We need a new flying camera dolly for our stadium hire crews, the thing that hangs in the four winch ropes over the pitch and carries the remote head. They want level shots out into the corners, in the rain, and six hours on one charge. It flies over people, so nothing may come down because one pin or bearing lets go. We'd build twelve a year.

The winches and ropes stay as they are: 4 mm aramid, breaking at 12 kN, one with a single-mode fibre core for pictures and commands. The pulleys stand on the corners of a 250 m square, usually 30 m above the dolly. It must reach 100 m from the middle along both sides of the square. Rope slopes run from 4° to 50°. The usual camera is a 70 mm square 2/3-inch box, 100 mm long, with a compact B4 zoom. Together they weigh about 3 kg and mount on 1/4-20 screws, but payload must go up to 6.5 kg. Pan has to be endless. Tilt runs from straight down to 75° up, both at 300°/s, and roll is 25° each way. With the usual camera I want 29 kg in the air. To get through doors and into the vans, keep it under 1.85 m tall at any tilt and 650 mm across, ropes aside.

Aim for 25,000 dollars of parts and labour each, without camera and lens. We have mills, lathes, a gear cutter, a press brake, welding and printers. Outside we can get laser cutting, spinning, castings, mouldings, extrusions, composites, covers and circuit boards. The crews carry hex keys and a stand, not a workshop.

## Design

**What the ropes and the winches ask**

The ropes set the first load. I count on 36.6 kg with the full payload. At 4° of slope each rope pulls 36.6 × 9.81 / (4 × sin 4°) = 1,290 N, about a ninth of its breaking load. The winches also accelerate the dolly, and I take 2 m/s² for that.

A head hung under the rope hub as a plain pendulum is the simplest layout. With 27 kg hanging 0.4 m below the pivot, 2 m/s² asks 27 × 2 × 0.4 = 22 N·m to keep it upright. I estimate that the ropes give the hub only 6 to 32 N·m to push against, depending on where it flies, so the pendulum loses. I put the batteries above the pivot and the camera below. The balance then comes out 19 mm under the pivot, and the same acceleration asks about 1 N·m.

The column must pass the hub. A single mast inside a ring is one way, with the ropes tied to the ring. But two opposite pulls of 1,290 N on a ring of 200 mm radius bend it by 0.318 × 1,290 × 200 = 82 N·m, and that ring also has to keep the pivot bearings in line. I choose a small central hub, where the level pulls cancel, and two struts outside it. The struts and the drums' plates also form a closed loop round the ropes.

**Keeping the ropes off the struts**

At 100 m out both ways, one rope runs atan(225/25) = 84° from the hub's long axis, almost towards a strut. From the hub's centre it would pass the strut's inner face 22 mm off the middle. The strut's half width is 20 and the chafe sleeve adds 4, so it would rub. I therefore set the four rope posts at 96 × 42 mm from the centre, with the eyes 58 mm above the pivot. With the hub level, the same rope now passes about 89 mm clear.

Each post stands in double shear between two four-armed plates of 7075, 8 mm thick. At the worst rope bearing an arm's 34 mm wide section sees 22 MPa sideways, 1 along and 14 upward, 37 in all, against about 500 at yield. Near a corner one steep rope may lift almost the whole 359 N instead of 90, which makes the upward part at most 56. Each rope is wound round a ring thimble, so the fibre in one of them can leave unloaded.

**Levelling**

The cardan frame is 400 × 340 mm, bolted up from milled 7075 bars, 20 × 30 beside their bosses, with 6002 bearings on four pins. Both axes swing 32° to buffers, and in flight the controller stops at 30°.

A servo in line with the outer axis would be 110 mm long with its brake. Outside a strut it would reach 215 + 110 = 325 mm, the whole width allowance. I hang each servo beside its axis instead, driving a toothed sector at 64:20. Torque is 0.17 × 70 × 3.2 × 0.85 = 32 N·m. The hard case is rigging with the 15° stop described below released too soon: with 6.5 kg taken off the head at 30° of lean, the column wants to fall with 6.5 × 9.81 × 0.615 × 0.5 = 20 N·m. The power-off brake holds 0.1 × 70 × 3.2 = 22. At the 42 N·m peak the teeth carry 42 / 0.048 = 875 N, or 875 / (8 × 1.5 × 0.32) = 228 MPa at the root, so sector and pinion are hardened 420 stainless.

The struts are sawn 6061 tube, 40 × 20 × 2. If one takes the whole 42 N·m at a cross hole, it sees 42,000 / 1,695 = 25 MPa, and about three times that at the hole's edge, against about 240 at yield. Carbon tubes would save some grams, but the cost aim favours stock tube. Clamps grip the struts and can be slid along them on the stand to rebalance. A bolt through each strut lands on the clamp if the strut slips.

**The head**

With the full payload about 13 kg turns in pan. At a radius of gyration of 0.15 m, reaching 300°/s in 0.25 s takes 0.29 × 21 = 6.1 N·m. The pan servo gives 0.17 × 8 × 6.5 × 0.92 = 8.1. Its pinion sits on a sprung rocker that closes the mesh without play. A crossed-roller bearing carries the head, and a slip ring in its bore allows endless pan.

Tilt needs about 0.16 × 21 = 3.4 N·m with the motor's own rotor, plus 1.0 if the payload sits 15 mm off balance. A strain-wave actuator gives 4.2 rated and 11 at peak in a 50 mm long body, which fits inside the yoke. Using such units on all five axes would save gears, but they are dear, so only tilt gets one. Tilt has no brake; Ø10 pins in polyurethane sleeves catch the cradle on the yoke arm. Their blow at 300°/s has to be worked out before release.

Roll turns the camera inside a 94 mm ring. The 70 mm camera needs 89 if its corners are rounded by 12 mm, as I assume, and the platform under it 93. The drive gives 0.06 × 14 × 6 × 0.8 = 4.0 N·m, against 1.3 for a payload 20 mm off the axis.

The yoke arms follow from the lens. The cover's upper front corner swings at 232 mm from the tilt axis, and the beam's underside is 236 away.

**Power, rain and wiring**

Four packs of 235 Wh at a mean 130 W give 940 / 130 = 7.2 h. Three packs would give 5.4, so all four stay despite their 5.2 kg. Two gyros hang in a bowl under the upper drum and absorb quick disturbances. Supply runs down one strut to a control board in the lower drum, which feeds the drives and commands them by CAN. Video crosses the slip ring to a fibre converter, and the fibre goes up through the hub into its rope.

The drums are spun from 1.2 mm 5052 and notched for the struts' knees, with foam seals at the lower ones. Two crossed sheet fins stand on top. Fabric covers on screwed hoops enclose camera and lens.

At twelve a year a casting or moulding tool would be spread over very few dollies. So structural pieces are milled, turned, sawn or laser-cut, and shaped to be reached from their sides and edges. The two nip guards are sintered nylon, which needs no tool. Both levelling servos are alike, and pan and roll share one pinion.

**Putting it together**

The hub comes first, then the frame, with its sectors, closes round its pins. Clamps and levelling drives follow, then struts, pan unit, top plate and packs. The yoke bolts to the spindle, and the finished cradle enters its arms from below. Camera, head harnesses, covers and balancing come last. For service the upper drum lifts off after two thumb screws, and the packs charge in place.

**Check against the brief**

- Mass, 29 kg: missed. The weights add up to about 33 kg with the usual camera and 36.6 kg with full payload. The winches must be rated for that. They stay as they are, so I ask the buyer for their rating and whether 33 kg will do; if not, 4 kg must come out, first the gyros' 1.9. They also weigh against the head, so the column must then be rebalanced and the picture's steadiness tested.
- Height, 1.85 m: met. The worst tilt gives 808 + 615 + 241 = 1,664 mm.
- Width, 650 mm: met. The frame's diagonal is 525 mm; the video loop stands about 250 mm from the axis.
- Reach, 100 m: to be tested. I estimate 20° of hub tip there, with 51 mm from rope to strut and 19 to the frame. At 110 m the tip is 29°, so I set the flight limit at 105 m.
- Pan, tilt and roll travel: met by the stops, with endless pan, 100° down to 90° up, and ±30°. The cover passes the beam by only 4 mm, so that gap and the head's cable loops are to be tested over the whole travel. The drives are rated for 360°/s; acceleration is to be tested.
- Payload, 6.5 kg: drives met by the sums above, balance to be tested. The centre of mass drops to about 89 mm under the pivot. The struts can slide up only 40 mm: the lower drum's top then lies 222 - 40 = 182 mm under the pivot, and at full lean the inner drive's guard swings down to 172. That leaves the balance about 50 mm under the pivot, where 2 m/s² asks (27 + 3.5) × 2 × 0.05 = 3 N·m, within the ropes' 6. Each strut's bolt then moves to a second cross hole, 40 mm lower; left in the first, it would let the strut slip 50 mm before it landed, not 10. Cable ties must move, and the cables' room over the lower drum needs checking. A heavier camera must still fit the 94 mm ring and the cover.
- Six hours: 7.2 h on paper, to be tested with aged packs. Packs that fall under 780 / 940 = 83% of their capacity must be replaced.
- Usual camera: open. With sharp corners it needs 99 mm, and it passes the 94 mm ring only from just over 6 mm of rounding. I ask the buyer for the radius; if it is smaller, the ring and its bearing must grow.
- Ropes and fibre: met, with 1,290 N on 12 kN, 14 mm grooves for the 4 mm rope and a single-mode socket on the hub.
- Rain: missed so far. Water may follow the supply cable into the lower drum. The cables need drip loops outside the lower seals, tied clear of the yoke beam, which turns 28 mm under the knees. Their route and bends in that room have to be worked out, and then the rain test follows.
- One failure drops nothing: missed as a whole. A 5 kN steel bond backs up the cardan, and two catches back up the pan bearing. The camera has no tether of its own. Camera and lens each need one to the cradle, inside the cover, and the cradle one to a yoke arm, with slack for the whole tilt. Each rope also pulls on one post and one link pin, so a sling must tie its thimble to the hub; the jerk on all these has to be worked out.
- Hex keys and a stand: missed. They do for camera, covers and clamps, but the lock nut on each strut's bolt takes an 8 mm spanner, and the one on each link pin, where a rope comes off, a 13 mm one. Captive lock nuts must replace them.
- Cost: not costed. Quotes and hours must be added up against the 25,000 dollars before release. Stock tube, shared parts, processes with little tooling and a single strain-wave unit serve it.

One more trade-off: during rigging, with the ropes held still, a side bar can touch a rope from about 17° of lean. Its edges are rounded and the ropes sleeved for that. Chafe could still weaken a rope, so the controller starts in a rigging mode that stops both axes at 15°, until the crew releases it for flight.

The tethers, slings, drip loops and captive nuts are not in the model that follows yet. Next come:

1. Tethers and slings, which hold up its release.
2. The buyer's answers on weight and on the camera's corners, which hold it up too.
3. The drip loops, before the rain test.
4. The captive nuts, the blow on the tilt stops and the costing, all before release.

design.py (build123d, millimetres) builds the pieces and their assembly, and ends with product, the parts list, where each made piece names the folder of its shop programs. Its other words: bodies: what moves as one, the first standing still; joins: how the copies of a body hold; joints: a tree, each at 0 in the pose drawn; stops: copies that meet at the end of a range; couples: gears, screws, belts and cables; cables: drawn only; order: each copy with the way it comes from, and how far; show: about six seconds of the product at work; stands: false if it is held, hung or bolted down; mounted: what a wall, door or bench holds; part_of: the larger machine; yearly: how many are made in a year; spec: the ratings, loads, sizes and flows of such a product; drives: what moves each axis; tools: tool points with their payload; harnesses: wires and cables with their ends, holds and runs, cut to length. Part 1 of 4:

FILE: design.py
"""Flying dolly of a four-rope stadium camera: rope hub, levelled cardan, twin-strut column and pan-tilt-roll head."""

from collections import defaultdict, namedtuple
from functools import cache
from math import acos, asin, atan2, copysign, cos, degrees, hypot, radians, sin, tan

from build123d import *


CARDAN_Z = 760
FRAME_LEAN, PAN, TILT_DOWN, FIN_TURN = 11, 4, 14, 9
ROPES = [(45, 36, 9), (135, -15, 16), (225, -40, 19), (315, -13, 13)]  # swivel's middle bearing, its turn, rope's slope
ROPE_D, ROPE_DRAWN, ROPE_THROAT, ROPE_WRAP = 4, 700, 70, range(70, 291, 55)  # aramid, 12 kN; its eye's length and its angles on the thimble
CHAFE_D, CHAFE_FROM, CHAFE_TO = 8, 15, 300  # braided UHMWPE sleeve: its start behind the thimble, its end from the link's pin

# ---- Travel up to the buffers; in flight the controller stops 2 degrees short of them
CARDAN_SWING, TILT_LIMITS, ROLL_SWING, SWIVEL_SWING = 32, (-102, 92), 32, 42
STOP_D, STOP_L, ROLL_STOP_L, BUFFER_D, BUFFER_L, BUFFER_GRIP = 6, 24, 35, 10, 8, 0.2  # hardened pins in polyurethane sleeves
TILT_STOP_D, TILT_STOP_L, TILT_BUFFER_D, TILT_BUFFER_L = 10, 40, 22, 12  # these catch the cradle and its payload at full speed
STOP_R, STOP_SLOT, STOP_BOSS_D, TILT_STOP_ARMS, ROLL_STOP_R = 35, 11, 14, (47, 40), 68.5
BOND_D, BOND_TAB, BOND_REACH, BOND_BARREL, BOND_X = 3, 2, 9, 18, 125  # steel safety bond, 5 kN, and its eyes

# ---- Fasteners and fits
PITCH = {2.5: 0.45, 3: 0.5, 4: 0.7, 5: 0.8, 6: 1, 8: 1.25, 10: 1.5, 12: 1.5, 16: 1}
CLEAR = {2.5: 2.9, 3: 3.4, 4: 4.5, 5: 5.5, 6: 6.6}
SINK = {4: (7.5, 4.5), 5: (9.5, 5.2), 6: (11, 6.5)}  # counterbore and its depth
CAP_HEAD = {2.5: (4.5, 2), 3: (5.5, 2.5), 4: (7, 3), 5: (8.5, 4), 6: (10, 5), 6.35: (9.5, 4.8)}  # ISO 4762: head, key
BUTTON_HEAD = {3: (5.7, 1.65, 2), 4: (7.6, 2.2, 2.5), 5: (9.5, 2.75, 3), 6: (10.5, 3.3, 4)}  # ISO 7380: head, height, key
LEAD, PILOT_PLAY, TUBE_PLAY = 0.5, 0.04, 0.4  # lead-in chamfer; play of a turned pilot; play of a spigot in a tube
PRESS, RING_NIP = 0.02, 0.15  # undersize of a press seat; how far a clamped bearing ring stands proud
STOP_SEAT, TILT_STOP_SEAT = STOP_D - PRESS, TILT_STOP_D - PRESS
SHOULDER_SCREW = {6: (5, 9.5, 10, 4.5, 3), 10: (8, 13, 16, 7, 5)}  # ISO 7379: thread, its length, head, its height, key

# ---- Servo gearmotors, with DIN 6885 keys, and their pinions
Output = namedtuple("Output", "shaft_d shaft_l key keyway hub_d hub face module backlash")
Servo = namedtuple("Servo", "d length gearhead pilot_d pilot_l pcd thread output")
HEAVY, LIGHT = Output(12, 24.5, 4, 1.8, 22, 8, 10, 1.5, 0.03), Output(8, 20, 3, 1.4, 16, 7, 9, 1, 0)
LEVEL_SERVO, PAN_SERVO, ROLL_SERVO = Servo(50, 97, 54, 35, 4, 44, 4, HEAVY), Servo(42, 84, 39, 25, 2, 35, 4, LIGHT), Servo(32, 95, 36, 20, 2, 26, 3, LIGHT)
KEY_L, SET_SCREW_L, SOCKET_H, SOCKET_BACK, BRAKE_D, BRAKE_L = 14, 4, 7, 9, 24, 13

# ---- Pan and roll servos sit on rockers; a spring plunger holds each pinion on both flanks of its wheel
PIVOT_D, PIVOT_L, PIVOT_PLAY, ROCKER_HOLE, PLUNGER_L, PLUNGER_NOSE = 6, 25, 0.1, 6.6, 14, 0.8
ROCKER_H, ROCKER_TAIL, PLUNGER_Z = PIVOT_L - PIVOT_PLAY, 19, 10

# ---- Gears: 20 degrees, run in a waterproof open-gear grease
PINION_TEETH, SECTOR_TEETH, PAN_TEETH, ROLL_TEETH = 20, 64, 130, 120
PINION_R = LIGHT.module * PINION_TEETH / 2
LEVEL_CENTRES = HEAVY.module * (PINION_TEETH + SECTOR_TEETH) / 2
PAN_CENTRES, ROLL_CENTRES = (LIGHT.module * (PINION_TEETH + z) / 2 for z in (PAN_TEETH, ROLL_TEETH))
SECTOR_T, SECTOR_SPAN, SECTOR_BORE, SECTOR_EAR = 8, 15, 28, (36, 13)  # the span counts teeth
SECTOR_TIP, SECTOR_SCREWS, SECTOR_DOWELS = HEAVY.module * (SECTOR_TEETH / 2 + 1), [(-29, -6), (29, -6)], [(-29, 7), (29, 7)]
NIP_GAP, NIP_GUARD_H, NIP_GUARD_FOOT, NIP_SCREWS = 1.5, 19, 7, [(-22.5, 0), (22.5, 0)]

# ---- Rope hub
CROSS_W, CROSS_H, PAD, CROSS_POCKET = 25, 24, (88, 72), (50, 110)
RISER, RISER_D, HUB_RECESS = 12, 48, (44, 17)  # the riser and the anchor plate's boss lift the ropes over the frame
HUB_TOP = CROSS_H / 2 + RISER
POST_AT = (96, 42)  # the ropes leave this far out, to pass the struts over the outer cardan's whole travel; their lines meet beside the hub
POST_D, POST_L = 10, 40  # ISO 7379 shoulder screws
CAP_TIP_D, CAP_T, CAP_BOSS_D, CAP_FILLET, CAP_PCD, FIBRE_WAY, FIBRE_SOCKET_L = 22, 8, 44, 12, 30, 14, 10
CAP_GAP, ANCHOR_BOSS = POST_L - 2 * CAP_T, 14
CAP_Z = HUB_TOP + ANCHOR_BOSS + CAP_T
POT_D, POT_H, POT_BORE, POT_FLOOR, POT_PCD = 70, 33, 48, 8, 59
SWIVEL_W, SWIVEL_H, SWIVEL_REACH, LINK_EYE = 19.5, 23.6, 15, 11
LINK_T, LINK_L, LINK_PIN_L, SHACKLE_HOLE = 2.5, 41, 25, 11
THIMBLE_D, THIMBLE_ROOT, THIMBLE_BORE, THIMBLE_W, THIMBLE_RIM, THIMBLE_PCD = 56, 49, 30, 20, 3, 39

# ---- Cardan frame
FRAME_L, FRAME_W, BAR_T, BAR_H, BAR_BOSS_D = 400, 340, 20, 30, 44
BAR_POCKET, BAR_WEB, BAR_SOLID = 22, 4, 38  # pocket's width, its floor, solid length beside the pivot
BAR_EDGE, BAR_EDGE_FROM, EDGE_PILOT = 6, 38, 4  # the side bars' rounded edge under the ropes, and its cutter's pilot
BAR_BACK_EDGE = 3  # the side bars' inner and the end bars' outer edge under the ropes
CORNER_BOLT, CORNER_DOWEL, DOWEL_D, DOWEL_L = 6, -8, 5, 16
DOWEL_TIGHT, DOWEL_FREE = DOWEL_D - PRESS, DOWEL_D + PRESS
CARDAN_BEARING, BEARING_SHOULDER = (15, 32, 9, 20.4), 28  # 6002: bore, outside, width, inner ring
CARDAN_SEAT = CARDAN_BEARING[1] - PRESS
GEAR_GAP, PIN_BOSS_D, PIN_BOSS, PIN_COLLAR_D, PIN_SPIGOT_D, PIN_SPIGOT, WASHER_T = 11, 22, 8, 19, 12, 9, 3
PIN_COLLAR = GEAR_GAP - PIN_BOSS
SIDE_L = FRAME_L - 2 * BAR_T
CROSS_L = SIDE_L - 2 * GEAR_GAP
BRACKET_W, BRACKET_T, BRACKET_FOOT, SADDLE_WALL, SADDLE_H, OUTER_FOOT = 54, 6, 12, 7, 14, 44
INNER_SERVO_X, OUTER_SERVO_Y = SIDE_L / 2 - HEAVY.shaft_l, FRAME_W / 2 + HEAVY.face - HEAVY.shaft_l
INNER_FOOT_SCREWS = (18, 34)  # from the servo's face
OUTER_FOOT_SCREWS, OUTER_FOOT_DOWELS = ([(side * x, 7 - OUTER_FOOT) for side in (-1, 1)] for x in (6, 14.5))  # from its axis

# ---- Struts
STRUT_PITCH, STRUT_W, STRUT_T, TUBE_WALL, STRUT_L, STRUT_FOOT = 410, 40, 20, 2, 680, -285
STRUT_SCREWS, KNEE_SPIGOT, STRUT_R, SLIP_BOLT_Z, STRUT_LIFT = (10, 26), 36, 3, 50, 40  # the struts slide up this far for the full payload
KNEE_RISE, KNEE_T, KNEE_REACH, KNEE_BOLTS = 30, 14, 95, (67, 85)
KNEE_TOP = STRUT_FOOT - KNEE_RISE + KNEE_T  # of the lower knees
CLAMP_W, CLAMP_H, STRAP_W, STRAP_T, CLAMP_SCREW_X, CLAMP_NIP = 56, 72, 14, 7, 24, 0.5
CLAMP_WALL = (STRUT_PITCH - STRUT_T - FRAME_W) / 2 - GEAR_GAP
CLAMP_TAIL, STRAP_Y = LEVEL_CENTRES + OUTER_FOOT, (CLAMP_H - STRAP_W) / 2
PLATE_T, PLATE_WEB, KNEE_SEAT, DRUM_PLAY = 10, 2.5, 2, 0.7
PLATE_BOLTS = [(0, side * (STRUT_PITCH / 2 - y)) for side in (-1, 1) for y in KNEE_BOLTS]

# ---- Battery drum
SHELL_T, NOTCH_W, NOTCH_R, DRUM_SCREWS, PAN_DRUM_SCREWS = 1.2, 46, 3, (0, 180), (30, 150, 210, 330)
DRUM_D, DRUM_TOP_D, DRUM_RIM, DRUM_TOP, DRUM_SKIRT, DRUM_EDGE, DRUM_NOTCH = 342, 304, 406, 627, 30, 8, 19  # its notches rest on the knees
BOWL_D, BOWL_FOOT, BOWL_BOSS_D, BOWL_STEP, BOWL_EDGE, BOWL_NOTCH = 250, 321, 130, 7, 30, 20
FIN_W, FIN_TOP_W, FIN_H, FIN_T, FIN_CORNER = 296, 276, 181, 2, 26
FIN_BEND, FIN_FOOT, FIN_FEET, FIN_SCREWS, FIN_SCREW_OUT = 2.5, 24, (35, 135), (-120, -50, 50, 120), 16
TOP_Z = STRUT_FOOT + STRUT_L + KNEE_RISE - KNEE_SEAT  # underside of the top plate
PACK, PACK_X, PACK_Y, PACK_SEAT, PACK_SOCKET = (60, 95, 155), 80, 50, 6, 95
PACK_LEDGE = 6  # each pack stands over a vent
TOP_POCKET_PAIRS = [[(115, -72), (146, -68), (154, -20), (154, 20), (146, 68), (115, 72)], [(26, -103), (26, -160), (80, -141), (122, -103)]]
TOP_POCKETS = [[(a, c), (b, c), (b, d), (a, d)] for a, b, c, d in ((-13, 30, 0, 82), (-30, 30, -82, -28), (-46, -17, -26, 44))]
PAD_T, PAD_SQUEEZE, HOLD_T, HOLD_POSTS = 5, 1.4, 3, [(0, -92), (0, 92)]
HOLD_POST_D, HOLD_POST_L = 14, PACK[2] - PACK_SEAT + PAD_T - PAD_SQUEEZE
GYRO_D, GYRO_L, GYRO_PAD, GYRO_SCREW = 68, 92, 8, 14
GYRO_AT, TRIM_AT, TRIM_D, TRIM_T, TRIM_COUNT = [(8, -14), (-24, 67)], (-68, 123), 50, 6, 5  # off the axis, they balance the outer and the pan servo
BOWL_POST_D, BOWL_POST_L, BOWL_POSTS, TOMMY_D = 12, TOP_Z - BOWL_FOOT - SHELL_T, [(-40, -42), (40, 42)], 4.5
SWITCH_BEARING, SWITCH_R, SWITCH_Z, SWITCH_L, SWITCH_NOTCH = 68, 163, 20, 34, 24  # the stop button stands out of the drum's far side
SWITCH_BLOCK, SWITCH_SCREW = (32, 34, 10), 11
CHARGE_AT, CHARGE_L, SUPPLY_WAY = (86, 119), 22, (-36, 142)
POWER_BOARD, CONTROL_BOARD, BOARD_T, BOARD_INSET, BOARD_POST = (84, 120), (70, 110), 1.6, 5, 12
POWER_HEADER, CONTROL_HEADER, PEG_D, PEG_SPAN = (-16.3, 51), (-7.3, 44.7), 3, 21.74  # the two pegs of each Mega-Fit 2x3 header

# ---- Pan unit
PAN_DRUM_D, PAN_DRUM_RIM, PAN_DRUM_TOP, PAN_DRUM_EDGE, PAN_NOTCH = 298, -329, -222, 20, 48
CHASSIS_Z = STRUT_FOOT - KNEE_RISE + KNEE_SEAT  # top of the chassis
CHASSIS_POCKETS = [[(26, -48), (26, -139), (78, -118), (108, -80), (110, -48)], [(26, 84), (105, 84), (78, 118), (26, 139)],
                   [(107, -40), (136, -40), (134, 46), (107, 46)], [(-135, -42), (-57, -42), (-57, 42), (-135, 42)],
                   *[[(-26, s * 58), (-26, s * 139), (-78, s * 118), (-108, s * 80), (-108, s * 58)] for s in (-1, 1)]]
PAN_BEARING, PAN_SEAL = (50, 80, 13, 64), (58, 72, 8)  # crossed rollers RB5013; shaft seal
HOUSING_D, HOUSING_H, HOUSING_PILOT, HOUSING_PCD, PAN_RING_T = 104, 17, 84, 93, 6
PAN_WHEEL_T, SPINDLE_BORE, SPINDLE_PCD, SPINDLE_CAP_T = 10, 26, 38, 5
WHEEL_Z = CHASSIS_Z - PLATE_T - 1 - PAN_WHEEL_T  # underside of the pan wheel
CODE_RING, READ_HEAD, READ_HEAD_R, READ_HEAD_SCREW = (48, 64, 2), (16, 28, 10.3), 32, 9
GUARD, GUARD_POSTS = (36, 58), [(67.5, -23), (67.5, 23)]
PAN_SEAT, PAN_SEAT_OFF, PAN_SEAT_GAP, PAN_PIVOT_X, PAN_LEG = (56, 45), 1.5, 1, 36, (20, 31)  # the pan rocker
CATCH_D, CATCH_LIP_D, CATCH_LIP, CATCH_NECK, CATCHES = 16, 34, 5, PAN_WHEEL_T + 2, [(0, -76), (0, 76)]
SEAL_T, SEAL_Y, SEAL_W, SEAL_H = 8, 146, 49, 27  # foam, squeezed by a quarter in the drum's notches
BRIDGE_T, BRIDGE_POSTS = 3, (30, 150, 270)
SLIP_D, SLIP_L, SLIP_FLANGE_D, SLIP_PCD, SLIP_TAB, SLIP_TAB_L, SLIP_FLOAT = 22, 50, 44, 35, (18, 12), 18, 0.8
CONTROL_X, CONVERTER, CONVERTER_AT, CONVERTER_TURN, CONVERTER_SCREW = -93, (60, 42, 26), (84, 66), -25, 22

# ---- Yoke
YOKE_W, BEAM_H, BEAM_T, BEAM_CORNER, ARM_W, ARM_L = 424, 36, 25, 33, 35, 210
HEAD_PCD, HEAD_FLANGE_D, HEAD_FLANGE_T, BEAM_BOLTS = 80, 96, 9, (-38, -22, 22, 38)  # head flange: six M6 on 80
BEAM_Z, ARM_X = WHEEL_Z - HEAD_FLANGE_T, (YOKE_W - ARM_W) / 2
ARM_SPIGOT, ARM_SCREWS, ARM_SCREW_X = 40, (12, 30), 10.5
DUCT_TOP, DUCT_H, DUCT_W, DUCT_FLOOR, BEAM_WEB, LID_T = 11, 19, 17, 11, 3, 1.5  # cable duct in the beam's back
LID_SCREWS = [(x, -DUCT_TOP / 2) for x in (-170, -115, -60, 60, 115, 170)]
TILT_BOSS_D, TILT_NECK, TILT_PCD, TILT_BORE, ARM_WAY = 44, 26, 32, 16, 12
TILT_Z = BEAM_Z - BEAM_H - ARM_L - TILT_NECK

# ---- Cradle: x along the tilt axis, y along the lens
CAGE_W, CAGE_H, CAGE_T, CAGE_Y, WINDOW_W, WINDOW_H = 316, 176, 12, -64, 258, 112
CAGE_HOLE_D, CAGE_HOLE_PITCH = 9, 20
CHEEK_T, CHEEK_NOSE, CHEEK_NOSE_R, CHEEK_SCREWS, CHEEK_HOLES = 10, 80, 14, (-20, 0, 20), (44, 62, 80)
CHEEK_DOWELS, AXLE_FLOAT = (-10, 10), 0.5
HEAD_WEIGHT, HEAD_WEIGHT_Y, HEAD_WEIGHT_SCREWS = (52, 68, 16), -50, [(-38, -16), (-38, 16)]
DRIVE_CHEEK_H, IDLER_CHEEK_H, CHEEK_CLIPS, CHEEK_CLIP_TURNS, CAGE_CLIP = 90, 68, [(-57, -36), (-39, 14)], (0, 180), (122, -66)
AXLE_D, AXLE_GAP, AXLE_FLANGE, TILT_BEARING = 42, (YOKE_W - CAGE_W) / 2 - ARM_W, 12, (20, 32, 7, 23.8)  # 6804
TILT_SEAT = TILT_BEARING[1] - PRESS
ACTUATOR_W, ACTUATOR_L, ACTUATOR_PILOT, ACTUATOR_SCREW, OUTPUT_L = 60, 50, 46, 24, 12
ROLL_BEARING, ROLL_BORE, ROLL_PCD, ROLL_SHOULDERS = (110, 126, 8, 117.5), 94, 102, (115, 121)  # crossed rollers RA11008
ROLL_BOSS_D, ROLL_CLAMP_PCD, ROLL_CLAMP_T, ROLL_HUB, ROLL_FACE, ROLL_PILOT = 148, 138, 3, 5, 8, 2
ROLL_PIVOT_X, ROLL_PLATE_T, ROLL_LEG = 53, 5, 11  # the roll bracket
CAMERA_W, CAMERA_L, CAMERA_FRONT = 70, 100, -10  # box camera with B4 mount
TRIPOD_D, TRIPOD_PITCH, TRIPOD_SCREWS = 6.35, 1.27, (-99, -20, 22)  # 1/4-20 UNC: two in the camera, one in the lens
TRIPOD_L, TRIPOD_WASHER, TRIPOD_SOCKET = 12.7, (6.6, 12, 1.2), 6.5  # ISO 1222: the screw stands 4.5 out of the platform
PLATFORM_W, PLATFORM_T, PLATFORM_ENDS, PLATFORM_LUG, CAMERA_SLIDE = 40, 7, (-152, 45), (64, 27, 8), 30
IMU, IMU_Y, IMU_SCREW = (36, 24, 14), -139, 12
POWER_AT, BNC_AT = (-18, 16), (18, 16)  # on the camera's back
BNC_JACK, PUSH_PULL_JACK = (14.4, 8.2, 9.6), (12.4, 10.2, 7)  # IEC 61169-8 and a 4-pole push-pull: recess, depth, barrel
CLIP_REACH, CLIP_T = 9, 1.2
BUNDLE_D, SUPPLY_D, COAX_D, FIBRE_D, BUSH_GRIP, BUSH_NECK = 4.7, 7.2, 2.6, 3, 0.3, 3
INLINE_X = 70  # plug pairs in the beam
TIES, SUPPLY_TIES, KNEE_TIE = (-165, -235), (340, 225, 110, -90, -200), 156  # cable ties
OUTER_LANE, SUPPLY_LANE, INNER_LANE, FIBRE_LANE = (0, BUNDLE_D), (-14, SUPPLY_D), (-3, BUNDLE_D), (6, FIBRE_D)  # over the lower knees: x, diameter

# ---- Rain cover
COVER_T, COVER_POINTS, HOOP_W, HOOP_T, HOOP_LUG_D = 1.5, 40, 5, 6, 10
HOOD_RIM = [(100, -60), (86, -20), (77, 22), (58, 67), (0, 80), (-58, 69), (-82, 30), (-98, -8), (-124, -38), (-117, -67), (-50, -72), (45, -72)]
HOOD_END = [(60, -45), (63, -15), (58, 22), (34, 56), (0, 66), (-36, 64), (-55, 32), (-58, -5), (-58, -30), (-48, -52), (-18, -58), (28, -58)]
HOOD_ROWS = [(0, 0, 0), (15, 0.05, 0), (30, 0.3, -1), (45, 0.62, 0), (60, 0.86, -1), (75, 0.98, 0), (90, 1, -3)]  # depth, share of the end's outline, fold
SLEEVE_ROWS = [(0, 88, 88, 94, 92, 3), (32, 84, 79, 95, 83, 2.5), (64, 79, 67, 94, 76, 2.2), (96, 80, 62, 96, 79, 2.1), (128, 77, 55, 93, 75, 2.1), (160, 81, 56, 87, 80, 2.1),
               (192, 77, 55, 81, 78, 2.2), (224, 78, 67, 73, 87, 3), (256, 78, 81, 68, 92, 5), (286, 76, 81, 66, 94, 6)]  # length, left, right, top, bottom, fullness
HOOD_SCREWS = [(side * x, y) for side in (-1, 1) for x, y in ((52, -64), (31, 72))]
SLEEVE_SCREWS = [(x, y) for x in (-48, 48) for y in (-79, 81)]

X, Y, Z = Vector(1, 0, 0), Vector(0, 1, 0), Vector(0, 0, 1)
STAND, HANG = (Align.CENTER, Align.CENTER, Align.MIN), (Align.CENTER, Align.CENTER, Align.MAX)
CENTRE = [(0, 0)]


# ================================================================ Features

def polar(radius, angle):
    return radius * cos(radians(angle)), radius * sin(radians(angle))


def circle_of(diameter, count, start=0):
    return [polar(diameter / 2, start + 360 * k / count) for k in range(count)]


def corners(x, y):
    return [(-x, -y), (x, -y), (x, y), (-x, y)]


def facing(point, way, across=None):
    """A place whose z points along way."""
    return Plane(origin=point, z_dir=way, x_dir=across).location


def level(points, z, way=Z):
    """Places on a face at height z that looks along way."""
    return [facing((x, y, z), way, X) for x, y in points]


def radial(diameter, z, angles):
    return [facing((*polar(diameter / 2, a), z), (*polar(1, a), 0)) for a in angles]


def outline(points, plane=Plane.XY):
    """A polygon; a third number rounds that corner."""
    with BuildSketch(plane) as sketch:
        Polygon(*[p[:2] for p in points], align=None)
        for x, y, radius in (p for p in points if len(p) == 3):
            fillet(sketch.vertices().sort_by_distance((x, y, 0))[0], radius)
    return sketch.sketch


def both_sides(points):
    """The right half of an outline, followed by its mirror image."""
    return [*points, *[(-p[0], *p[1:]) for p in reversed(points)]]


def half_section(points):
    """A turned section from (diameter, z); a third number chamfers that corner."""
    with BuildSketch(Plane.XZ) as sketch:
        Polygon(*[(p[0] / 2, p[1]) for p in points], align=None)
        for d, z, size in (p for p in points if len(p) == 3):
            chamfer(sketch.vertices().sort_by_distance((d / 2, z, 0))[0], size)
    return sketch.sketch


def pads(points, width, height, radius, z=0):
    with BuildSketch(Plane.XY.offset(z)) as sketch:
        with Locations(*points):
            RectangleRounded(width, height, radius)
    return sketch.sketch


def pockets(pairs, singles, radius, z):
    """Lightens a deck; each of the pairs has its mirror image."""
    for points in [*singles, *pairs, *[[(-x, y) for x, y in reversed(pair)] for pair in pairs]]:
        extrude(outline([(*p, radius) for p in points], Plane.XY.offset(z)), PLATE_T - PLATE_WEB, dir=Z, mode=Mode.SUBTRACT)


def drill(places, diameter, depth):
    with Locations(*places):
        Cylinder(diameter / 2, depth, align=HANG, mode=Mode.SUBTRACT)


def tap(places, size, depth):
    """A blind thread over its core hole."""
    drill(places, size, depth)
    drill(places, round(size - PITCH[size], 1), depth + 3 * PITCH[size])


def counterbore(places, size, depth, sunk=None):
    drill(places, CLEAR[size], depth)
    drill(places, SINK[size][0], sunk or SINK[size][1])


def seat(places, diameter, depth):
    """A fitted bore with its lead-in."""
    drill(places, diameter, depth)
    with Locations(*places):
        Cone(diameter / 2, diameter / 2 + LEAD, LEAD, align=HANG, mode=Mode.SUBTRACT)


def spigot(tube_w, tube_t, length):
    """The plug for a rectangular tube, standing on z = 0."""
    with BuildPart() as plug:
        extrude(pads(CENTRE, tube_w - 2 * TUBE_WALL - TUBE_PLAY, tube_t - 2 * TUBE_WALL - TUBE_PLAY, 1.5), length)
    return plug.part


def teeth(output, count, z):
    """An involute wheel's outline with a tooth on +x."""
    module, pitch = output.module, output.module * count / 2
    base, root, tip = pitch * cos(radians(20)), pitch - 1.25 * module, pitch + module
    roll = lambda r: degrees(tan(acos(base / r)) - acos(base / r))
    half = lambda r: 90 / count - degrees(output.backlash / 2 / pitch) + roll(pitch) - roll(max(r, base))
    start = max(root, base)
    flanks = [Edge.make_three_point_arc(*[polar(r, side * half(r)) for r in (start, (start + tip) / 2, tip)]) for side in (-1, 1)]
    feet = [Edge.make_line(*[polar(r, side * half(r)) for r in (root, start)]) for side in (-1, 1) if start > root]
    lands = [Edge.make_line(polar(tip, -half(tip)), polar(tip, half(tip))), Edge.make_line(polar(root, half(root)), polar(root, 360 / count - half(root)))]
    with BuildSketch(Plane.XY.offset(z)) as sketch:
        make_face([edge.rotate(Axis.Z, 360 * k / count) for k in range(count) for edge in flanks + feet + lands])
    return sketch.sketch


def spun_section(mandrel, grow=0):
    """The half section of a spun shell's room, from (radius, z, corner radius), grown by the sheet."""
    line = [Vector(p[0], p[1]) for p in mandrel]
    ways = [(b - a).normalized() for a, b in zip(line, line[1:])]
    points = []
    for given, at, before, after in zip(mandrel, line, [ways[0], *ways], [*ways, ways[-1]]):
        at += (before + after).cross(Z) * (grow / (1 + before.dot(after)))
        points.append((at.X, at.Y, *[r + copysign(grow, before.cross(after).Z) for r in given[2:]]))
    return outline([*points, (0, points[-1][1])], Plane.XZ)


def notch(rim, width, depth, bearing):
    plane = Plane.YZ.rotated((0, 0, bearing))
    extrude(outline(both_sides([(width / 2, rim - depth, NOTCH_R), (width / 2, rim + 1)]), plane), DRUM_D, dir=plane.z_dir, mode=Mode.SUBTRACT)


def socket(place):
    """The shroud of a Micro-Fit 2x2 header, its mouth at the place."""
    with Locations(place):
        Box(11, 11, SOCKET_H + 2, align=HANG)
        Box(7.2, 7.2, 6.2, align=HANG, mode=Mode.SUBTRACT)


def round_socket(place, recess, depth, barrel):
    """A sunk coaxial or push-pull socket."""
    drill([place], recess, depth)
    with Locations(place):
        Cylinder(barrel / 2, depth, align=HANG)
    drill([place], 2, depth)


def sealed_socket(place):
    """An IP68 push-pull socket on its boss."""
    with Locations(place):
        Cylinder(8, SOCKET_H + 5, align=HANG)
    round_socket(place, *PUSH_PULL_JACK)


def board_holes(size):
    return corners(size[0] / 2 - BOARD_INSET, size[1] / 2 - BOARD_INSET)


# ================================================================ Rope hub

POSTS = [tuple(map(copysign, POST_AT, polar(1, rope[0]))) for rope in ROPES]
HUB_SCREWS, HUB_DOWELS = circle_of(CAP_PCD, 4), circle_of(CAP_PCD, 2, 45)
HUB_BOND = facing((BOND_X, 0, -CROSS_H / 2), -Z, -X)
INNER_FOOT_BOLTS = [(x - INNER_SERVO_X, 0) for x in INNER_FOOT_SCREWS]


def pin_socket(places, thread):
    """A boss that reaches toward the bearing and takes the spigot and the screw of a cardan pin."""
    with Locations(*places):
        Cylinder(PIN_BOSS_D / 2, PIN_BOSS, align=STAND)
    mouths = [place * Pos(0, 0, PIN_BOSS) for place in places]
    seat(mouths, PIN_SPIGOT_D, PIN_SPIGOT)
    tap(mouths, 6, PIN_BOSS + thread)


@cache
def make_cross_member():
    top, end, (near, far) = CROSS_H / 2, CROSS_L / 2, CROSS_POCKET
    quarter = [(PAD[0] / 2, -PAD[1] / 2, 12), (PAD[0] / 2, -CROSS_W / 2, 10), (end, -CROSS_W / 2)]
    with BuildPart() as member:
        extrude(outline(both_sides([*quarter, *[(p[0], -p[1], *p[2:]) for p in reversed(quarter)]])), top, both=True)
        extrude(pads([(s * (near + far) / 2, 0) for s in (-1, 1)], far - near, CROSS_W - 8, 6, -top), CROSS_H - 5, mode=Mode.SUBTRACT)
        Cylinder(RISER_D / 2, HUB_TOP, align=STAND)
        drill(level(HUB_DOWELS, HUB_TOP), DOWEL_TIGHT, CROSS_H + RISER)
        drill(level(CENTRE, HUB_TOP), FIBRE_WAY, CROSS_H + RISER)
        drill(level(CENTRE, -top, -Z), *HUB_RECESS)
        tap(level(HUB_SCREWS, HUB_TOP), 5, 13)
        tap([HUB_BOND], 6, 17)
        tap(level(circle_of(POT_PCD, 4), -top, -Z), 4, 9)
        counterbore(level(INNER_FOOT_BOLTS, top), 5, CROSS_H)
        pin_socket([facing((s * end, 0, 0), s * X) for s in (-1, 1)], 14)
    return member.part


def anchor_spider(boss, bore):
    """Four tapered arms on a boss; each holds one end of a swivel's post."""
    top, reach = boss + CAP_T, hypot(*POST_AT)
    slant = degrees(acos((CAP_BOSS_D - CAP_TIP_D) / 2 / reach))
    (x0, y0), (x1, y1) = polar(CAP_BOSS_D / 2, slant), polar(CAP_TIP_D / 2, slant)
    with BuildPart() as spider:
        with BuildSketch(Plane.XY.offset(boss)) as arms:
            for x, y in POSTS:
                Polygon((0, 0), (x0, -y0), (reach + x1, -y1), (reach + x1, y1), (x0, y0), align=None, rotation=degrees(atan2(y, x)))
            with Locations(*POSTS):
                Circle(CAP_TIP_D / 2)
            fillet(arms.vertices().sort_by_distance((0, 0, 0))[:4], CAP_FILLET)
        extrude(amount=CAP_T)
        Cylinder(CAP_BOSS_D / 2, boss, align=STAND)
        drill(level(CENTRE, top), bore, top)
        seat(level(POSTS, top), POST_D, CAP_T)
    return spider.part


@cache
def make_anchor_plate():
    top = ANCHOR_BOSS + CAP_T
    with BuildPart() as plate:
        add(anchor_spider(ANCHOR_BOSS, FIBRE_WAY))
        drill(level(HUB_SCREWS, top), CLEAR[5], top)
        drill(level(HUB_DOWELS, top), DOWEL_FREE, top)
    return plate.part


@cache
def make_anchor_cap():
    top = CAP_GAP + CAP_T
    with BuildPart() as cap:
        add(anchor_spider(CAP_GAP, 12))
        counterbore(level(HUB_SCREWS, top), 5, top)
    return cap.part


@cache
def make_fibre_pot():
    """The red cup under the hub; its gland takes the pull off the fibre."""
    with BuildPart() as pot:
        revolve(half_section([(0, 0), (POT_D, 0, 1), (POT_D, POT_H, LEAD), (POT_BORE, POT_H, LEAD), (POT_BORE, POT_FLOOR), (0, POT_FLOOR)]), Axis.Z)
        drill(level(CENTRE, 0, -Z), 12, POT_FLOOR)
        counterbore(level(circle_of(POT_PCD, 4), 0, -Z), 4, POT_H)
    return pot.part


@cache
def make_swivel():
    """Turns on its post; the rope's link hangs loosely in its eye, like a shackle."""
    with BuildPart() as swivel:
        with BuildSketch(Plane.XZ) as side:
            with Locations((SWIVEL_REACH, 0)):
                Circle(SWIVEL_H / 2)
                Rectangle(SWIVEL_REACH + SWIVEL_W / 2, SWIVEL_H, align=(Align.MAX, Align.CENTER))
            fillet(side.vertices().group_by(Axis.X)[0], 1)
        extrude(amount=SWIVEL_W / 2, both=True)
        seat(level(CENTRE, SWIVEL_H / 2), POST_D, SWIVEL_H)
        drill([facing((SWIVEL_REACH, SWIVEL_W / 2, 0), Y)], SHACKLE_HOLE, SWIVEL_W)
    return swivel.part


@cache
def make_link_plate():
    slant = degrees(acos((LINK_EYE - THIMBLE_D / 2) / LINK_L))
    (x0, y0), (x1, y1) = polar(LINK_EYE, slant), polar(THIMBLE_D / 2, slant)
    with BuildPart() as plate:
        with BuildSketch():
            with BuildLine():
                ThreePointArc((x1, y1), (THIMBLE_D / 2, 0), (x1, -y1))
                ThreePointArc((x0 - LINK_L, y0), (-LINK_L - LINK_EYE, 0), (x0 - LINK_L, -y0))
                for side in (-1, 1):
                    Line((x0 - LINK_L, side * y0), (x1, side * y1))
            make_face()
        extrude(amount=LINK_T)
        drill(level(CENTRE, LINK_T), THIMBLE_BORE, LINK_T)
        drill(level([(-LINK_L, 0)], LINK_T), POST_D, LINK_T)
        drill(level(circle_of(THIMBLE_PCD, 3), LINK_T), CLEAR[4], LINK_T)
    return plate.part


@cache
def make_thimble():
    """The rope is wound round it, so that its fibre leaves without load."""
    inner = THIMBLE_W - THIMBLE_RIM
    with BuildPart() as thimble:
        revolve(half_section([(THIMBLE_BORE, 0, LEAD), (THIMBLE_D, 0, LEAD), (THIMBLE_D, THIMBLE_RIM), (THIMBLE_ROOT, THIMBLE_RIM), (THIMBLE_ROOT, inner),
                              (THIMBLE_D, inner), (THIMBLE_D, THIMBLE_W, LEAD), (THIMBLE_BORE, THIMBLE_W, LEAD)]), Axis.Z)
        drill(level(circle_of(THIMBLE_PCD, 3), THIMBLE_W), 4, THIMBLE_W)
    return thimble.part


# ================================================================ Cardan

@cache
def make_cardan_pin():
    """The bearing slides on its g6 journal, and the screw's washer clamps the inner ring."""
    journal, end = CARDAN_BEARING[0] - 0.01, PIN_COLLAR + CARDAN_BEARING[2] - 0.2
    pilot, foot = PIN_SPIGOT_D - PILOT_PLAY, 0.5 - PIN_SPIGOT
    with BuildPart() as pin:
        revolve(half_section([(CLEAR[6], foot), (pilot, foot, LEAD), (pilot, 0), (PIN_COLLAR_D, 0, 0.3), (PIN_COLLAR_D, PIN_COLLAR, 0.3), (journal, PIN_COLLAR),
                              (journal, end, LEAD), (CLEAR[6], end)]), Axis.Z)
    return pin.part


def frame_bar(length, solid_end, pocket_z):
    """A bar with a bearing seat in its top face and a pocket to each side of it."""
    reach = length / 2 - solid_end
    with BuildPart() as bar:
        with BuildSketch() as side:
            Rectangle(length, BAR_H)
            Circle(BAR_BOSS_D / 2)
            fillet(side.vertices().filter_by_position(Axis.X, -BAR_BOSS_D / 2, BAR_BOSS_D / 2), 10)
        extrude(amount=BAR_T)
        extrude(pads([(s * (BAR_SOLID + reach) / 2, 0) for s in (-1, 1)], reach - BAR_SOLID, BAR_POCKET, 7, pocket_z), BAR_T - BAR_WEB, mode=Mode.SUBTRACT)
        add(Pos(0, 0, BAR_T) * Rot(0, 180, 0) * rounded_edge(BAR_BACK_EDGE), mode=Mode.SUBTRACT)
        drill(level(CENTRE, BAR_T), BEARING_SHOULDER, BAR_T)
        seat(level(CENTRE, BAR_T), CARDAN_SEAT, CARDAN_BEARING[2])
        tap(level(SECTOR_SCREWS, BAR_T), 5, 11)
        drill(level(SECTOR_DOWELS, BAR_T), DOWEL_TIGHT, BAR_T)
    return bar.part


def rounded_edge(radius):
    """What a rounding cutter takes off a bar's upper edge, from beside the boss to each end."""
    top, axis = BAR_H / 2, (BAR_H + EDGE_PILOT) / 2
    with BuildPart() as swarf:
        with BuildSketch(Plane.YZ.offset(BAR_EDGE_FROM)) as cutter:
            with Locations((axis, BAR_T)):
                Rectangle(radius + EDGE_PILOT / 2, radius, align=Align.MAX)
            with Locations((top - radius, BAR_T - radius)):
                Circle(radius + 0.01, mode=Mode.SUBTRACT)
        extrude(amount=SIDE_L / 2)
        revolve(cutter.sketch, Axis((BAR_EDGE_FROM, axis, 0), -Z), 90)
        mirror(about=Plane.YZ)
    return swarf.part


@cache
def make_side_bar():
    with BuildPart() as bar:
        add(frame_bar(SIDE_L, 24, 0))
        add(rounded_edge(BAR_EDGE), mode=Mode.SUBTRACT)
        tap([facing((s * SIDE_L / 2, CORNER_BOLT, BAR_T / 2), s * X) for s in (-1, 1)], 6, 14)
        dowels = [facing((s * SIDE_L / 2, CORNER_DOWEL, BAR_T / 2), s * X) for s in (-1, 1)]
        drill(dowels, DOWEL_FREE, DOWEL_L / 2 + 2)
    return bar.part


CORNER_X = [side * (FRAME_W - BAR_T) / 2 for side in (-1, 1)]


@cache
def make_end_bar():
    with BuildPart() as bar:
        add(frame_bar(FRAME_W, BAR_T + 4, BAR_WEB))
        counterbore(level([(x, CORNER_BOLT) for x in CORNER_X], 0, -Z), 6, BAR_T)
        drill(level([(x, CORNER_DOWEL) for x in CORNER_X], BAR_T), DOWEL_TIGHT, BAR_T)
    return bar.part


@cache
def sector_blank():
    """The ends of its curved slot stop the axis while the pinion is still in full mesh."""
    (x, y), half, swing = SECTOR_EAR, SECTOR_SPAN * 180 / SECTOR_TEETH, CARDAN_SWING - degrees((STOP_SLOT - BUFFER_D) / 2 / STOP_R)
    with BuildPart() as blank:
        with BuildSketch():
            add(outline(both_sides([polar(2 * SECTOR_TIP, half - 90), (*polar(SECTOR_TIP - 7, half - 90), 4.5), (x, -y, 5), (x, y, 5), (19, y, 6), (9, 20, 6)])))
            Circle(SECTOR_TIP, mode=Mode.INTERSECT)
            SlotArc(Edge.make_three_point_arc(*[polar(STOP_R, a - 90) for a in (-swing, 0, swing)]), STOP_SLOT, mode=Mode.SUBTRACT)
        extrude(amount=SECTOR_T)
        drill(level(CENTRE, SECTOR_T), SECTOR_BORE, SECTOR_T)
        drill(level(SECTOR_DOWELS, SECTOR_T), DOWEL_FREE, SECTOR_T)
        counterbore(level(SECTOR_SCREWS, SECTOR_T), 5, SECTOR_T)
    return blank.part


@cache
def make_sector():
    with BuildPart() as sector:
        add(sector_blank())
        extrude(teeth(HEAVY, SECTOR_TEETH, 0), SECTOR_T, mode=Mode.INTERSECT)
    return sector.part


def pinion(output):
    """The key carries the torque; the set screw opposite holds it along the shaft."""
    length = output.hub + output.face
    with BuildPart() as gear:
        Cylinder(output.hub_d / 2, output.hub, align=STAND)
        extrude(teeth(output, PINION_TEETH, output.hub), output.face)
        drill(level(CENTRE, length), output.shaft_d, length)
        Box(output.shaft_d / 2 + output.keyway, output.key, length, align=(Align.MIN, Align.CENTER, Align.MIN), mode=Mode.SUBTRACT)
        drill(radial(output.hub_d, output.hub / 2, [180]), 3, output.hub_d / 2)
    return gear.part


@cache
def make_levelling_pinion():
    return pinion(HEAVY)


@cache
def make_head_pinion():
    return pinion(LIGHT)


def servo_screws(servo):
    return circle_of(servo.pcd, 4, 45)


def servo_face(servo, thickness):
    """Pilot bore and screw holes for a servo that sits under z = 0."""
    seat(level(CENTRE, 0, -Z), servo.pilot_d, thickness)
    drill(level(servo_screws(servo), thickness), CLEAR[servo.thread], thickness)


@cache
def make_nip_guard():
    """Closes round a levelling pinion up to the sector's tips: it keeps fingers out of the mesh, and grease in."""
    with BuildPart() as guard:
        with BuildSketch():
            Circle(BRACKET_W / 2)
            Circle(HEAVY.module * (PINION_TEETH / 2 + 1) + NIP_GAP, mode=Mode.SUBTRACT)
            with Locations((0, LEVEL_CENTRES)):
                Circle(SECTOR_TIP + NIP_GAP, mode=Mode.SUBTRACT)
                Rectangle(27, 2 * LEVEL_CENTRES, mode=Mode.SUBTRACT)  # blunts its horns
        extrude(amount=NIP_GUARD_H)
        with PolarLocations(LEVEL_SERVO.pcd / 2, 4, 45):
            Box(14, 10, 4.5, align=STAND, mode=Mode.SUBTRACT)
        drill(level(NIP_SCREWS, NIP_GUARD_H), CLEAR[3], NIP_GUARD_H)
        drill(level(NIP_SCREWS, NIP_GUARD_H), 6.2, NIP_GUARD_H - NIP_GUARD_FOOT)
    return guard.part


INNER_STOP = Pos(0, LEVEL_CENTRES - STOP_R, HEAVY.shaft_l - SECTOR_T - 1)
OUTER_STOP, CLAMP_BOND = facing((0, -STOP_R, 0), -Z, X), facing((0, -CLAMP_H / 2, CLAMP_WALL / 2), -Y, -X)


@cache
def make_inner_bracket():
    """Hangs a levelling servo under the cross member; its saddle takes the tooth load."""
    floor, half, back = LEVEL_CENTRES - CROSS_H / 2, CROSS_W / 2 + SADDLE_WALL, INNER_FOOT_SCREWS[1] + 7
    with BuildPart() as bracket:
        with BuildSketch():
            Circle(BRACKET_W / 2)
            Polygon(*both_sides([(BRACKET_W / 2, 0), (BRACKET_W / 2, floor - BRACKET_FOOT), (half + 2, floor + SADDLE_H)]), align=None)
        extrude(amount=BRACKET_T)
        extrude(outline(both_sides([(half, floor - BRACKET_FOOT, 4), (half, floor + SADDLE_H)])), -back)
        with Locations((0, floor + SADDLE_H)):
            Box(CROSS_W + 0.1, 2 * SADDLE_H, 2 * back, mode=Mode.SUBTRACT)
        with Locations(INNER_STOP):
            Cylinder(STOP_BOSS_D / 2, INNER_STOP.position.Z, align=HANG)
        drill([INNER_STOP], STOP_SEAT, STOP_L)
        servo_face(LEVEL_SERVO, BRACKET_T)
        drill(level(NIP_SCREWS, BRACKET_T), 3, BRACKET_T)
        drill([facing((0, floor, -z), Y) for z in INNER_FOOT_SCREWS], 5, BRACKET_FOOT)
    return bracket.part


OUTER_BRIDGE = FRAME_W / 2 + GEAR_GAP - OUTER_SERVO_Y


@cache
def make_outer_bracket():
    """Holds a levelling servo off the tail of the near clamp; two dowels take the tooth load."""
    foot = OUTER_FOOT + OUTER_FOOT_SCREWS[0][1]
    with BuildPart() as bracket:
        with BuildSketch():
            Circle(BRACKET_W / 2)
            Polygon(*both_sides([(STRUT_W / 2 + 2, -OUTER_FOOT), (BRACKET_W / 2, 2 * foot - OUTER_FOOT), (BRACKET_W / 2, 0)]), align=None)
        extrude(amount=BRACKET_T)
        with Locations((0, foot - OUTER_FOOT)):
            Box(STRUT_W, 2 * foot, OUTER_BRIDGE, align=STAND)
        servo_face(LEVEL_SERVO, BRACKET_T)
        drill(level(NIP_SCREWS, BRACKET_T), 3, BRACKET_T)
        drill(level(OUTER_FOOT_SCREWS, OUTER_BRIDGE), CLEAR[5], OUTER_BRIDGE)
        drill(level(OUTER_FOOT_DOWELS, OUTER_BRIDGE), DOWEL_FREE, OUTER_BRIDGE)
    return bracket.part

def clamp_body():
    """Its lugs stop short of the strut's outer face, so that the straps squeeze the tube."""
    top = CLAMP_WALL + STRUT_T - CLAMP_NIP
    with BuildPart() as clamp:
        Box(CLAMP_W, CLAMP_H, top, align=STAND)
        with Locations((0, 0, CLAMP_WALL)):
            Box(STRUT_W + TUBE_PLAY, CLAMP_H, top, align=STAND, mode=Mode.SUBTRACT)
        with Locations((0, 0, CLAMP_WALL + STRUT_T / 2)):
            Box(CLAMP_W, CLAMP_H - 2 * STRAP_W, top, align=STAND, mode=Mode.SUBTRACT)
        tap(level(corners(CLAMP_SCREW_X, STRAP_Y), top), 4, 11)
        pin_socket(level(CENTRE, 0, -Z), CLAMP_WALL)
    return clamp.part


@cache
def make_strut_clamp():
    with BuildPart() as clamp:
        add(clamp_body())
        tap([CLAMP_BOND], 6, 17)
    return clamp.part


@cache
def make_drive_clamp():
    with BuildPart() as clamp:
        add(clamp_body())
        extrude(outline(both_sides([(STRUT_W / 2, -CLAMP_TAIL, 3), (STRUT_W / 2, -CLAMP_H / 2 - 8, 10), (CLAMP_W / 2, -CLAMP_H / 2)])), CLAMP_WALL)
        for points, diameter in ((OUTER_FOOT_SCREWS, 5), (OUTER_FOOT_DOWELS, DOWEL_TIGHT)):
            drill(level([(x, y - LEVEL_CENTRES) for x, y in points], CLAMP_WALL), diameter, CLAMP_WALL)
        drill([OUTER_STOP], STOP_SEAT, CLAMP_WALL)
    return clamp.part


@cache
def make_clamp_strap():
    with BuildPart() as strap:
        extrude(pads(CENTRE, CLAMP_W, STRAP_W, 2), STRAP_T)
        drill(level([(s * CLAMP_SCREW_X, 0) for s in (-1, 1)], STRAP_T), CLEAR[4], STRAP_T)
    return strap.part


# ================================================================ Column

STRUT_HOLES = [facing((0, STRUT_T / 2, z), Y) for s in STRUT_SCREWS for z in (s, STRUT_L - s)]
SLIP_BOLT = facing((STRUT_W / 2, 0, SLIP_BOLT_Z - STRUT_FOOT), X, Y)  # lands on the clamp if the strut slips


@cache
def make_strut():
    with BuildPart() as strut:
        with BuildSketch():
            RectangleRounded(STRUT_W, STRUT_T, STRUT_R)
            RectangleRounded(STRUT_W - 2 * TUBE_WALL, STRUT_T - 2 * TUBE_WALL, STRUT_R - TUBE_WALL, mode=Mode.SUBTRACT)
        extrude(amount=STRUT_L)
        drill([SLIP_BOLT, SLIP_BOLT * Pos(0, -STRUT_LIFT, 0)], CLEAR[5], STRUT_W)  # the lower hole takes the bolt when the strut is slid up
        drill(STRUT_HOLES, CLEAR[6], TUBE_WALL)
    return strut.part


@cache
def make_knee():
    """Turns a strut's end in toward a drum; y points inward."""
    half, under = STRUT_T / 2, KNEE_RISE - KNEE_T
    with BuildPart() as knee:
        extrude(outline([(-half, 0), (half, 0), (half, 5, 10), (half + under - 5, under, 10), (KNEE_REACH, under, 3), (KNEE_REACH, KNEE_RISE), (KNEE_RISE - half - 2, KNEE_RISE, 4), (-half, 2)], Plane.YZ),
                STRUT_W / 2, both=True)
        add(Pos(0, 0, -KNEE_SPIGOT) * spigot(STRUT_W, STRUT_T, KNEE_SPIGOT))
        drill([facing((0, half, -z), Y) for z in STRUT_SCREWS], 6, STRUT_T)
        drill(level([(0, y) for y in KNEE_BOLTS], KNEE_RISE), 6, KNEE_T)
    return knee.part


def deck_diameter(drum):
    return drum - 2 * SHELL_T - DRUM_PLAY


def deck(drum, seat_z, bearings):
    """A round plate inside a drum, with a seat for each knee and threads in its rim."""
    Cylinder(deck_diameter(drum) / 2, PLATE_T, align=STAND)
    extrude(pads([(0, s * STRUT_PITCH / 2) for s in (-1, 1)], STRUT_W + 0.2, 2 * (KNEE_REACH + 7), 7, seat_z), KNEE_SEAT, mode=Mode.SUBTRACT)
    drill(level(PLATE_BOLTS, PLATE_T), CLEAR[6], PLATE_T)
    tap(radial(deck_diameter(drum), PLATE_T / 2, bearings), 4, 11)


SWITCH_FACE = Rot(0, 0, SWITCH_BEARING) * facing((SWITCH_R, 0, PLATE_T + SWITCH_Z), X, Y)
SWITCH_FEET = [facing((side * SWITCH_SCREW, -SWITCH_Z, -SWITCH_BLOCK[2] / 2), -Y) for side in (-1, 1)]
SWITCH_BOLTS = [SWITCH_FACE * foot * Pos(0, 0, PLATE_T) for foot in SWITCH_FEET]
GYROS = [Pos(*at) * Rot(0, 0, turn) for at, turn in zip(GYRO_AT, (0, 90))]
GYRO_HOLES = [gyro * Pos(side * GYRO_SCREW, 0, PLATE_T) for gyro in GYROS for side in (-1, 1)]


@cache
def make_top_plate():
    floor = PLATE_T - PACK_SEAT
    with BuildPart() as plate:
        deck(DRUM_D, 0, DRUM_SCREWS)
        extrude(pads(corners(PACK_X, PACK_Y), PACK[0] + 0.6, PACK[1] + 0.6, 7, floor), PACK_SEAT, mode=Mode.SUBTRACT)
        extrude(pads(corners(PACK_X, PACK_Y), PACK[0] - 2 * PACK_LEDGE, PACK[1] - 2 * PACK_LEDGE, 10), PLATE_T, mode=Mode.SUBTRACT)
        pockets(TOP_POCKET_PAIRS, TOP_POCKETS, 7, PLATE_WEB)
        drill(level(BOWL_POSTS + HOLD_POSTS, PLATE_T), CLEAR[6], PLATE_T)
        drill(level([TRIM_AT], PLATE_T), 6, PLATE_T)
        drill(SWITCH_BOLTS, CLEAR[4], PLATE_T)
        drill(GYRO_HOLES, CLEAR[5], PLATE_T)
        drill([gyro * Pos(0, 0, PLATE_T) for gyro in GYROS], 13, PLATE_T)
        drill(level([SUPPLY_WAY], PLATE_T), ARM_WAY, PLATE_T)
        extrude(pads([SUPPLY_WAY], ARM_WAY + 8, ARM_WAY + 8, 7), PLATE_T - BUSH_NECK, mode=Mode.SUBTRACT)
        drill(level([CHARGE_AT], PLATE_T), 16, PLATE_T)
        drill(level(board_holes(POWER_BOARD), PLATE_T), 3, PLATE_T)
    return plate.part


@cache
def make_switch_block():
    """Carries the stop button on the top plate, so that the drum lifts off past it."""
    width, height, thickness = SWITCH_BLOCK
    with BuildPart() as block:
        extrude(outline(both_sides([(width / 2, -SWITCH_Z), (width / 2, height - SWITCH_Z, 4)])), thickness, dir=-Z)
        drill(level(CENTRE, 0), 16, thickness)
        tap(SWITCH_FEET, 4, 8)
    return block.part


# A spun shell's z runs from the inside of its closed end to its rim.
DRUM_DEPTH, PAN_DRUM_DEPTH = DRUM_TOP - SHELL_T - DRUM_RIM, PAN_DRUM_TOP - SHELL_T - PAN_DRUM_RIM
DRUM_MANDREL = [(0, 0), (DRUM_TOP_D / 2 - SHELL_T, 0, DRUM_EDGE), (DRUM_D / 2 - SHELL_T, DRUM_DEPTH - DRUM_SKIRT, 100), (DRUM_D / 2 - SHELL_T, DRUM_DEPTH)]
PAN_MANDREL = [(0, 0), (PAN_DRUM_D / 2 - SHELL_T, 0, PAN_DRUM_EDGE), (PAN_DRUM_D / 2 - SHELL_T, PAN_DRUM_DEPTH)]
BOWL_MANDREL = [(0, 0), (BOWL_BOSS_D / 2, 0, 6), (BOWL_BOSS_D / 2 + BOWL_STEP, BOWL_STEP, 6), (BOWL_D / 2 - SHELL_T, BOWL_STEP, BOWL_EDGE), (BOWL_D / 2 - SHELL_T, BOWL_POST_L)]
DRUM_HOLES = radial(DRUM_D, DRUM_TOP - SHELL_T - TOP_Z - PLATE_T / 2, DRUM_SCREWS)
PAN_DRUM_HOLES = radial(PAN_DRUM_D, PAN_DRUM_TOP - SHELL_T - CHASSIS_Z + PLATE_T / 2, PAN_DRUM_SCREWS)
DRUM_NOTCHES, BOWL_NOTCHES, PAN_NOTCHES = ([(NOTCH_W, depth, bearing) for bearing in (-90, 90)] for depth in (DRUM_NOTCH, BOWL_NOTCH, PAN_NOTCH))
DRUM_NOTCHES.append((SWITCH_NOTCH, TOP_Z + PLATE_T + SWITCH_Z + SWITCH_NOTCH / 2 - DRUM_RIM, -SWITCH_BEARING))
FINS = [Rot(180, 0, 0) * Rot(0, 0, FIN_TURN + turn) * facing((0, -FIN_T / 2, SHELL_T), Y, -X) for turn in (0, 90)]
FIN_HOLES = [facing((x, FIN_T, FIN_SCREW_OUT), Y) for x in FIN_SCREWS]


def spun_shell(mandrel, notches):
    revolve(spun_section(mandrel, SHELL_T), Axis.Z)
    revolve(spun_section(mandrel), Axis.Z, mode=Mode.SUBTRACT)
    for sizes in notches:
        notch(mandrel[-1][1], *sizes)


@cache
def make_battery_drum():
    with BuildPart() as drum:
        spun_shell(DRUM_MANDREL, DRUM_NOTCHES)
        drill(DRUM_HOLES, CLEAR[4], 3)
        drill([fin * hole for fin in FINS for hole in FIN_HOLES], CLEAR[4], 5)
    return drum.part


@cache
def make_bowl():
    with BuildPart() as bowl:
        spun_shell(BOWL_MANDREL, BOWL_NOTCHES)
        drill(level(BOWL_POSTS, 0), CLEAR[5], SHELL_T)
    return bowl.part


@cache
def make_pan_drum():
    with BuildPart() as drum:
        spun_shell(PAN_MANDREL, PAN_NOTCHES)
        drill(PAN_DRUM_HOLES, CLEAR[4], 3)
    return drum.part


def knee_seal(lanes):
    """Closed-cell foam, glued astride a lower knee, over its cables; the pan drum's notch closes on it."""
    foot = KNEE_SEAT - KNEE_T
    with BuildPart() as seal:
        with BuildSketch():
            add(outline(both_sides([(STRUT_W / 2, 0), (STRUT_W / 2, foot), (SEAL_W / 2, foot), (SEAL_W / 2, SEAL_H, NOTCH_R)])))
            for x, cable in lanes:
                with Locations((x, 0)):
                    SlotCenterToCenter(cable, cable, rotation=90, mode=Mode.SUBTRACT)
        extrude(amount=SEAL_T)
    return seal.part


@cache
def make_near_seal():
    return knee_seal([OUTER_LANE])


@cache
def make_far_seal():
    return knee_seal([SUPPLY_LANE, INNER_LANE, FIBRE_LANE])


def fin_blade(slot_end):
    """The flat of a fin above its bend; the two fins are halved into each other."""
    with BuildSketch() as blade:
        add(outline(both_sides([(FIN_W / 2, FIN_BEND + FIN_T, 2), (FIN_TOP_W / 2, FIN_H, FIN_CORNER)])))
        with Locations((0, slot_end)):
            Rectangle(FIN_T + 0.4, FIN_H + 1, mode=Mode.SUBTRACT)
    return blade.sketch


def fin(slot_end):
    start, (near, far) = FIN_BEND + FIN_T, FIN_FEET
    with BuildPart() as sheet:
        extrude(fin_blade(slot_end), FIN_T)
        with BuildSketch(Plane.YZ.offset(near), Plane.YZ.offset(-far)):
            with Locations((start, start)):
                Circle(start)
                Circle(FIN_BEND, mode=Mode.SUBTRACT)
            Rectangle(start, start, align=Align.MIN, mode=Mode.INTERSECT)
            with Locations((0, start)):
                Rectangle(FIN_T, FIN_FOOT - start, align=Align.MIN)
        extrude(amount=far - near)
        drill(FIN_HOLES, CLEAR[4], FIN_T)
    return sheet.part


@cache
def make_cross_fin():
    return fin(FIN_H)


@cache
def make_keel_fin():
    return fin(0)


@cache
def make_bowl_post():
    with BuildPart() as post:
        revolve(half_section([(0, 0), (BOWL_POST_D, 0, LEAD), (BOWL_POST_D, BOWL_POST_L, LEAD), (0, BOWL_POST_L)]), Axis.Z)
        tap(level(CENTRE, BOWL_POST_L), 6, 13)
        tap(level(CENTRE, 0, -Z), 5, 11)
        drill(radial(BOWL_POST_D, 22, [0]), TOMMY_D, BOWL_POST_D)
    return post.part


@cache
def make_trim_weight():
    with BuildPart() as weight:
        Cylinder(TRIM_D / 2, TRIM_T, align=STAND)
        drill(level(CENTRE, TRIM_T), CLEAR[6], TRIM_T)
    return weight.part


@cache
def make_battery_post():
    with BuildPart() as post:
        revolve(half_section([(0, 0), (HOLD_POST_D, 0, LEAD), (HOLD_POST_D, HOLD_POST_L, LEAD), (0, HOLD_POST_L)]), Axis.Z)
        tap(level(CENTRE, HOLD_POST_L) + level(CENTRE, 0, -Z), 6, 15)
        drill(radial(HOLD_POST_D, HOLD_POST_L - 28, [90]), TOMMY_D, HOLD_POST_D)
    return post.part


@cache
def make_battery_strap():
    with BuildPart() as strap:
        extrude(pads(CENTRE, 2 * PACK_X + 30, 2 * HOLD_POSTS[1][1] + 26, 35), HOLD_T)
        extrude(pads(CENTRE, 2 * PACK_X - 40, 2 * HOLD_POSTS[1][1] - 50, 20), HOLD_T, mode=Mode.SUBTRACT)
        drill(level(HOLD_POSTS, HOLD_T), CLEAR[6], HOLD_T)
    return strap.part


@cache
def make_battery_pad():
    with BuildPart() as pad:
        extrude(pads(CENTRE, 28, 44, 4), PAD_T)
    return pad.part


def circuit_board(size, header_at):
    with BuildPart() as board:
        Box(*size, BOARD_T, align=STAND)
        drill(level(board_holes(size), BOARD_T), 3.2, BOARD_T)
        drill([Pos(*header_at) * peg for peg in level(circle_of(PEG_SPAN, 2), BOARD_T)], PEG_D, BOARD_T)
    return board.part


@cache
def make_power_board():
    return circuit_board(POWER_BOARD, POWER_HEADER)


@cache
def make_control_board():
    return circuit_board(CONTROL_BOARD, CONTROL_HEADER)


# ================================================================ Pan unit

def pivots(reach):
    """A rocker's two shoulder screws, from its servo's axis. They lie on the mesh's tangent, so the driving force doesn't turn it."""
    return [(side * reach, -PINION_R) for side in (-1, 1)]


def plunger_way(reach, z):
    return facing((reach, -PINION_R, z), -Y, X)


def rocker_holes(reach, top, plunger):
    """It turns on the first screw; the plunger bears on the second, in a hole that lets the pinion lift by 0.15."""
    for point, diameter in zip(pivots(reach), (PIVOT_D, ROCKER_HOLE)):
        drill(level([point], top), diameter, ROCKER_H)
    drill([plunger * Pos(0, 0, ROCKER_TAIL)], 6, 2 * ROCKER_TAIL)


PAN_ROCKER, PAN_PLUNGER = facing((PAN_CENTRES, 0, 0), -Z, Y), plunger_way(PAN_PIVOT_X, -PLUNGER_Z)
PAN_PIVOTS = [PAN_ROCKER * place for place in level(pivots(PAN_PIVOT_X), 0, -Z)]
PAN_SERVO_SCREWS = circle_of(PAN_SERVO.pcd, 4)[:3]  # a fourth would lie above the wheel
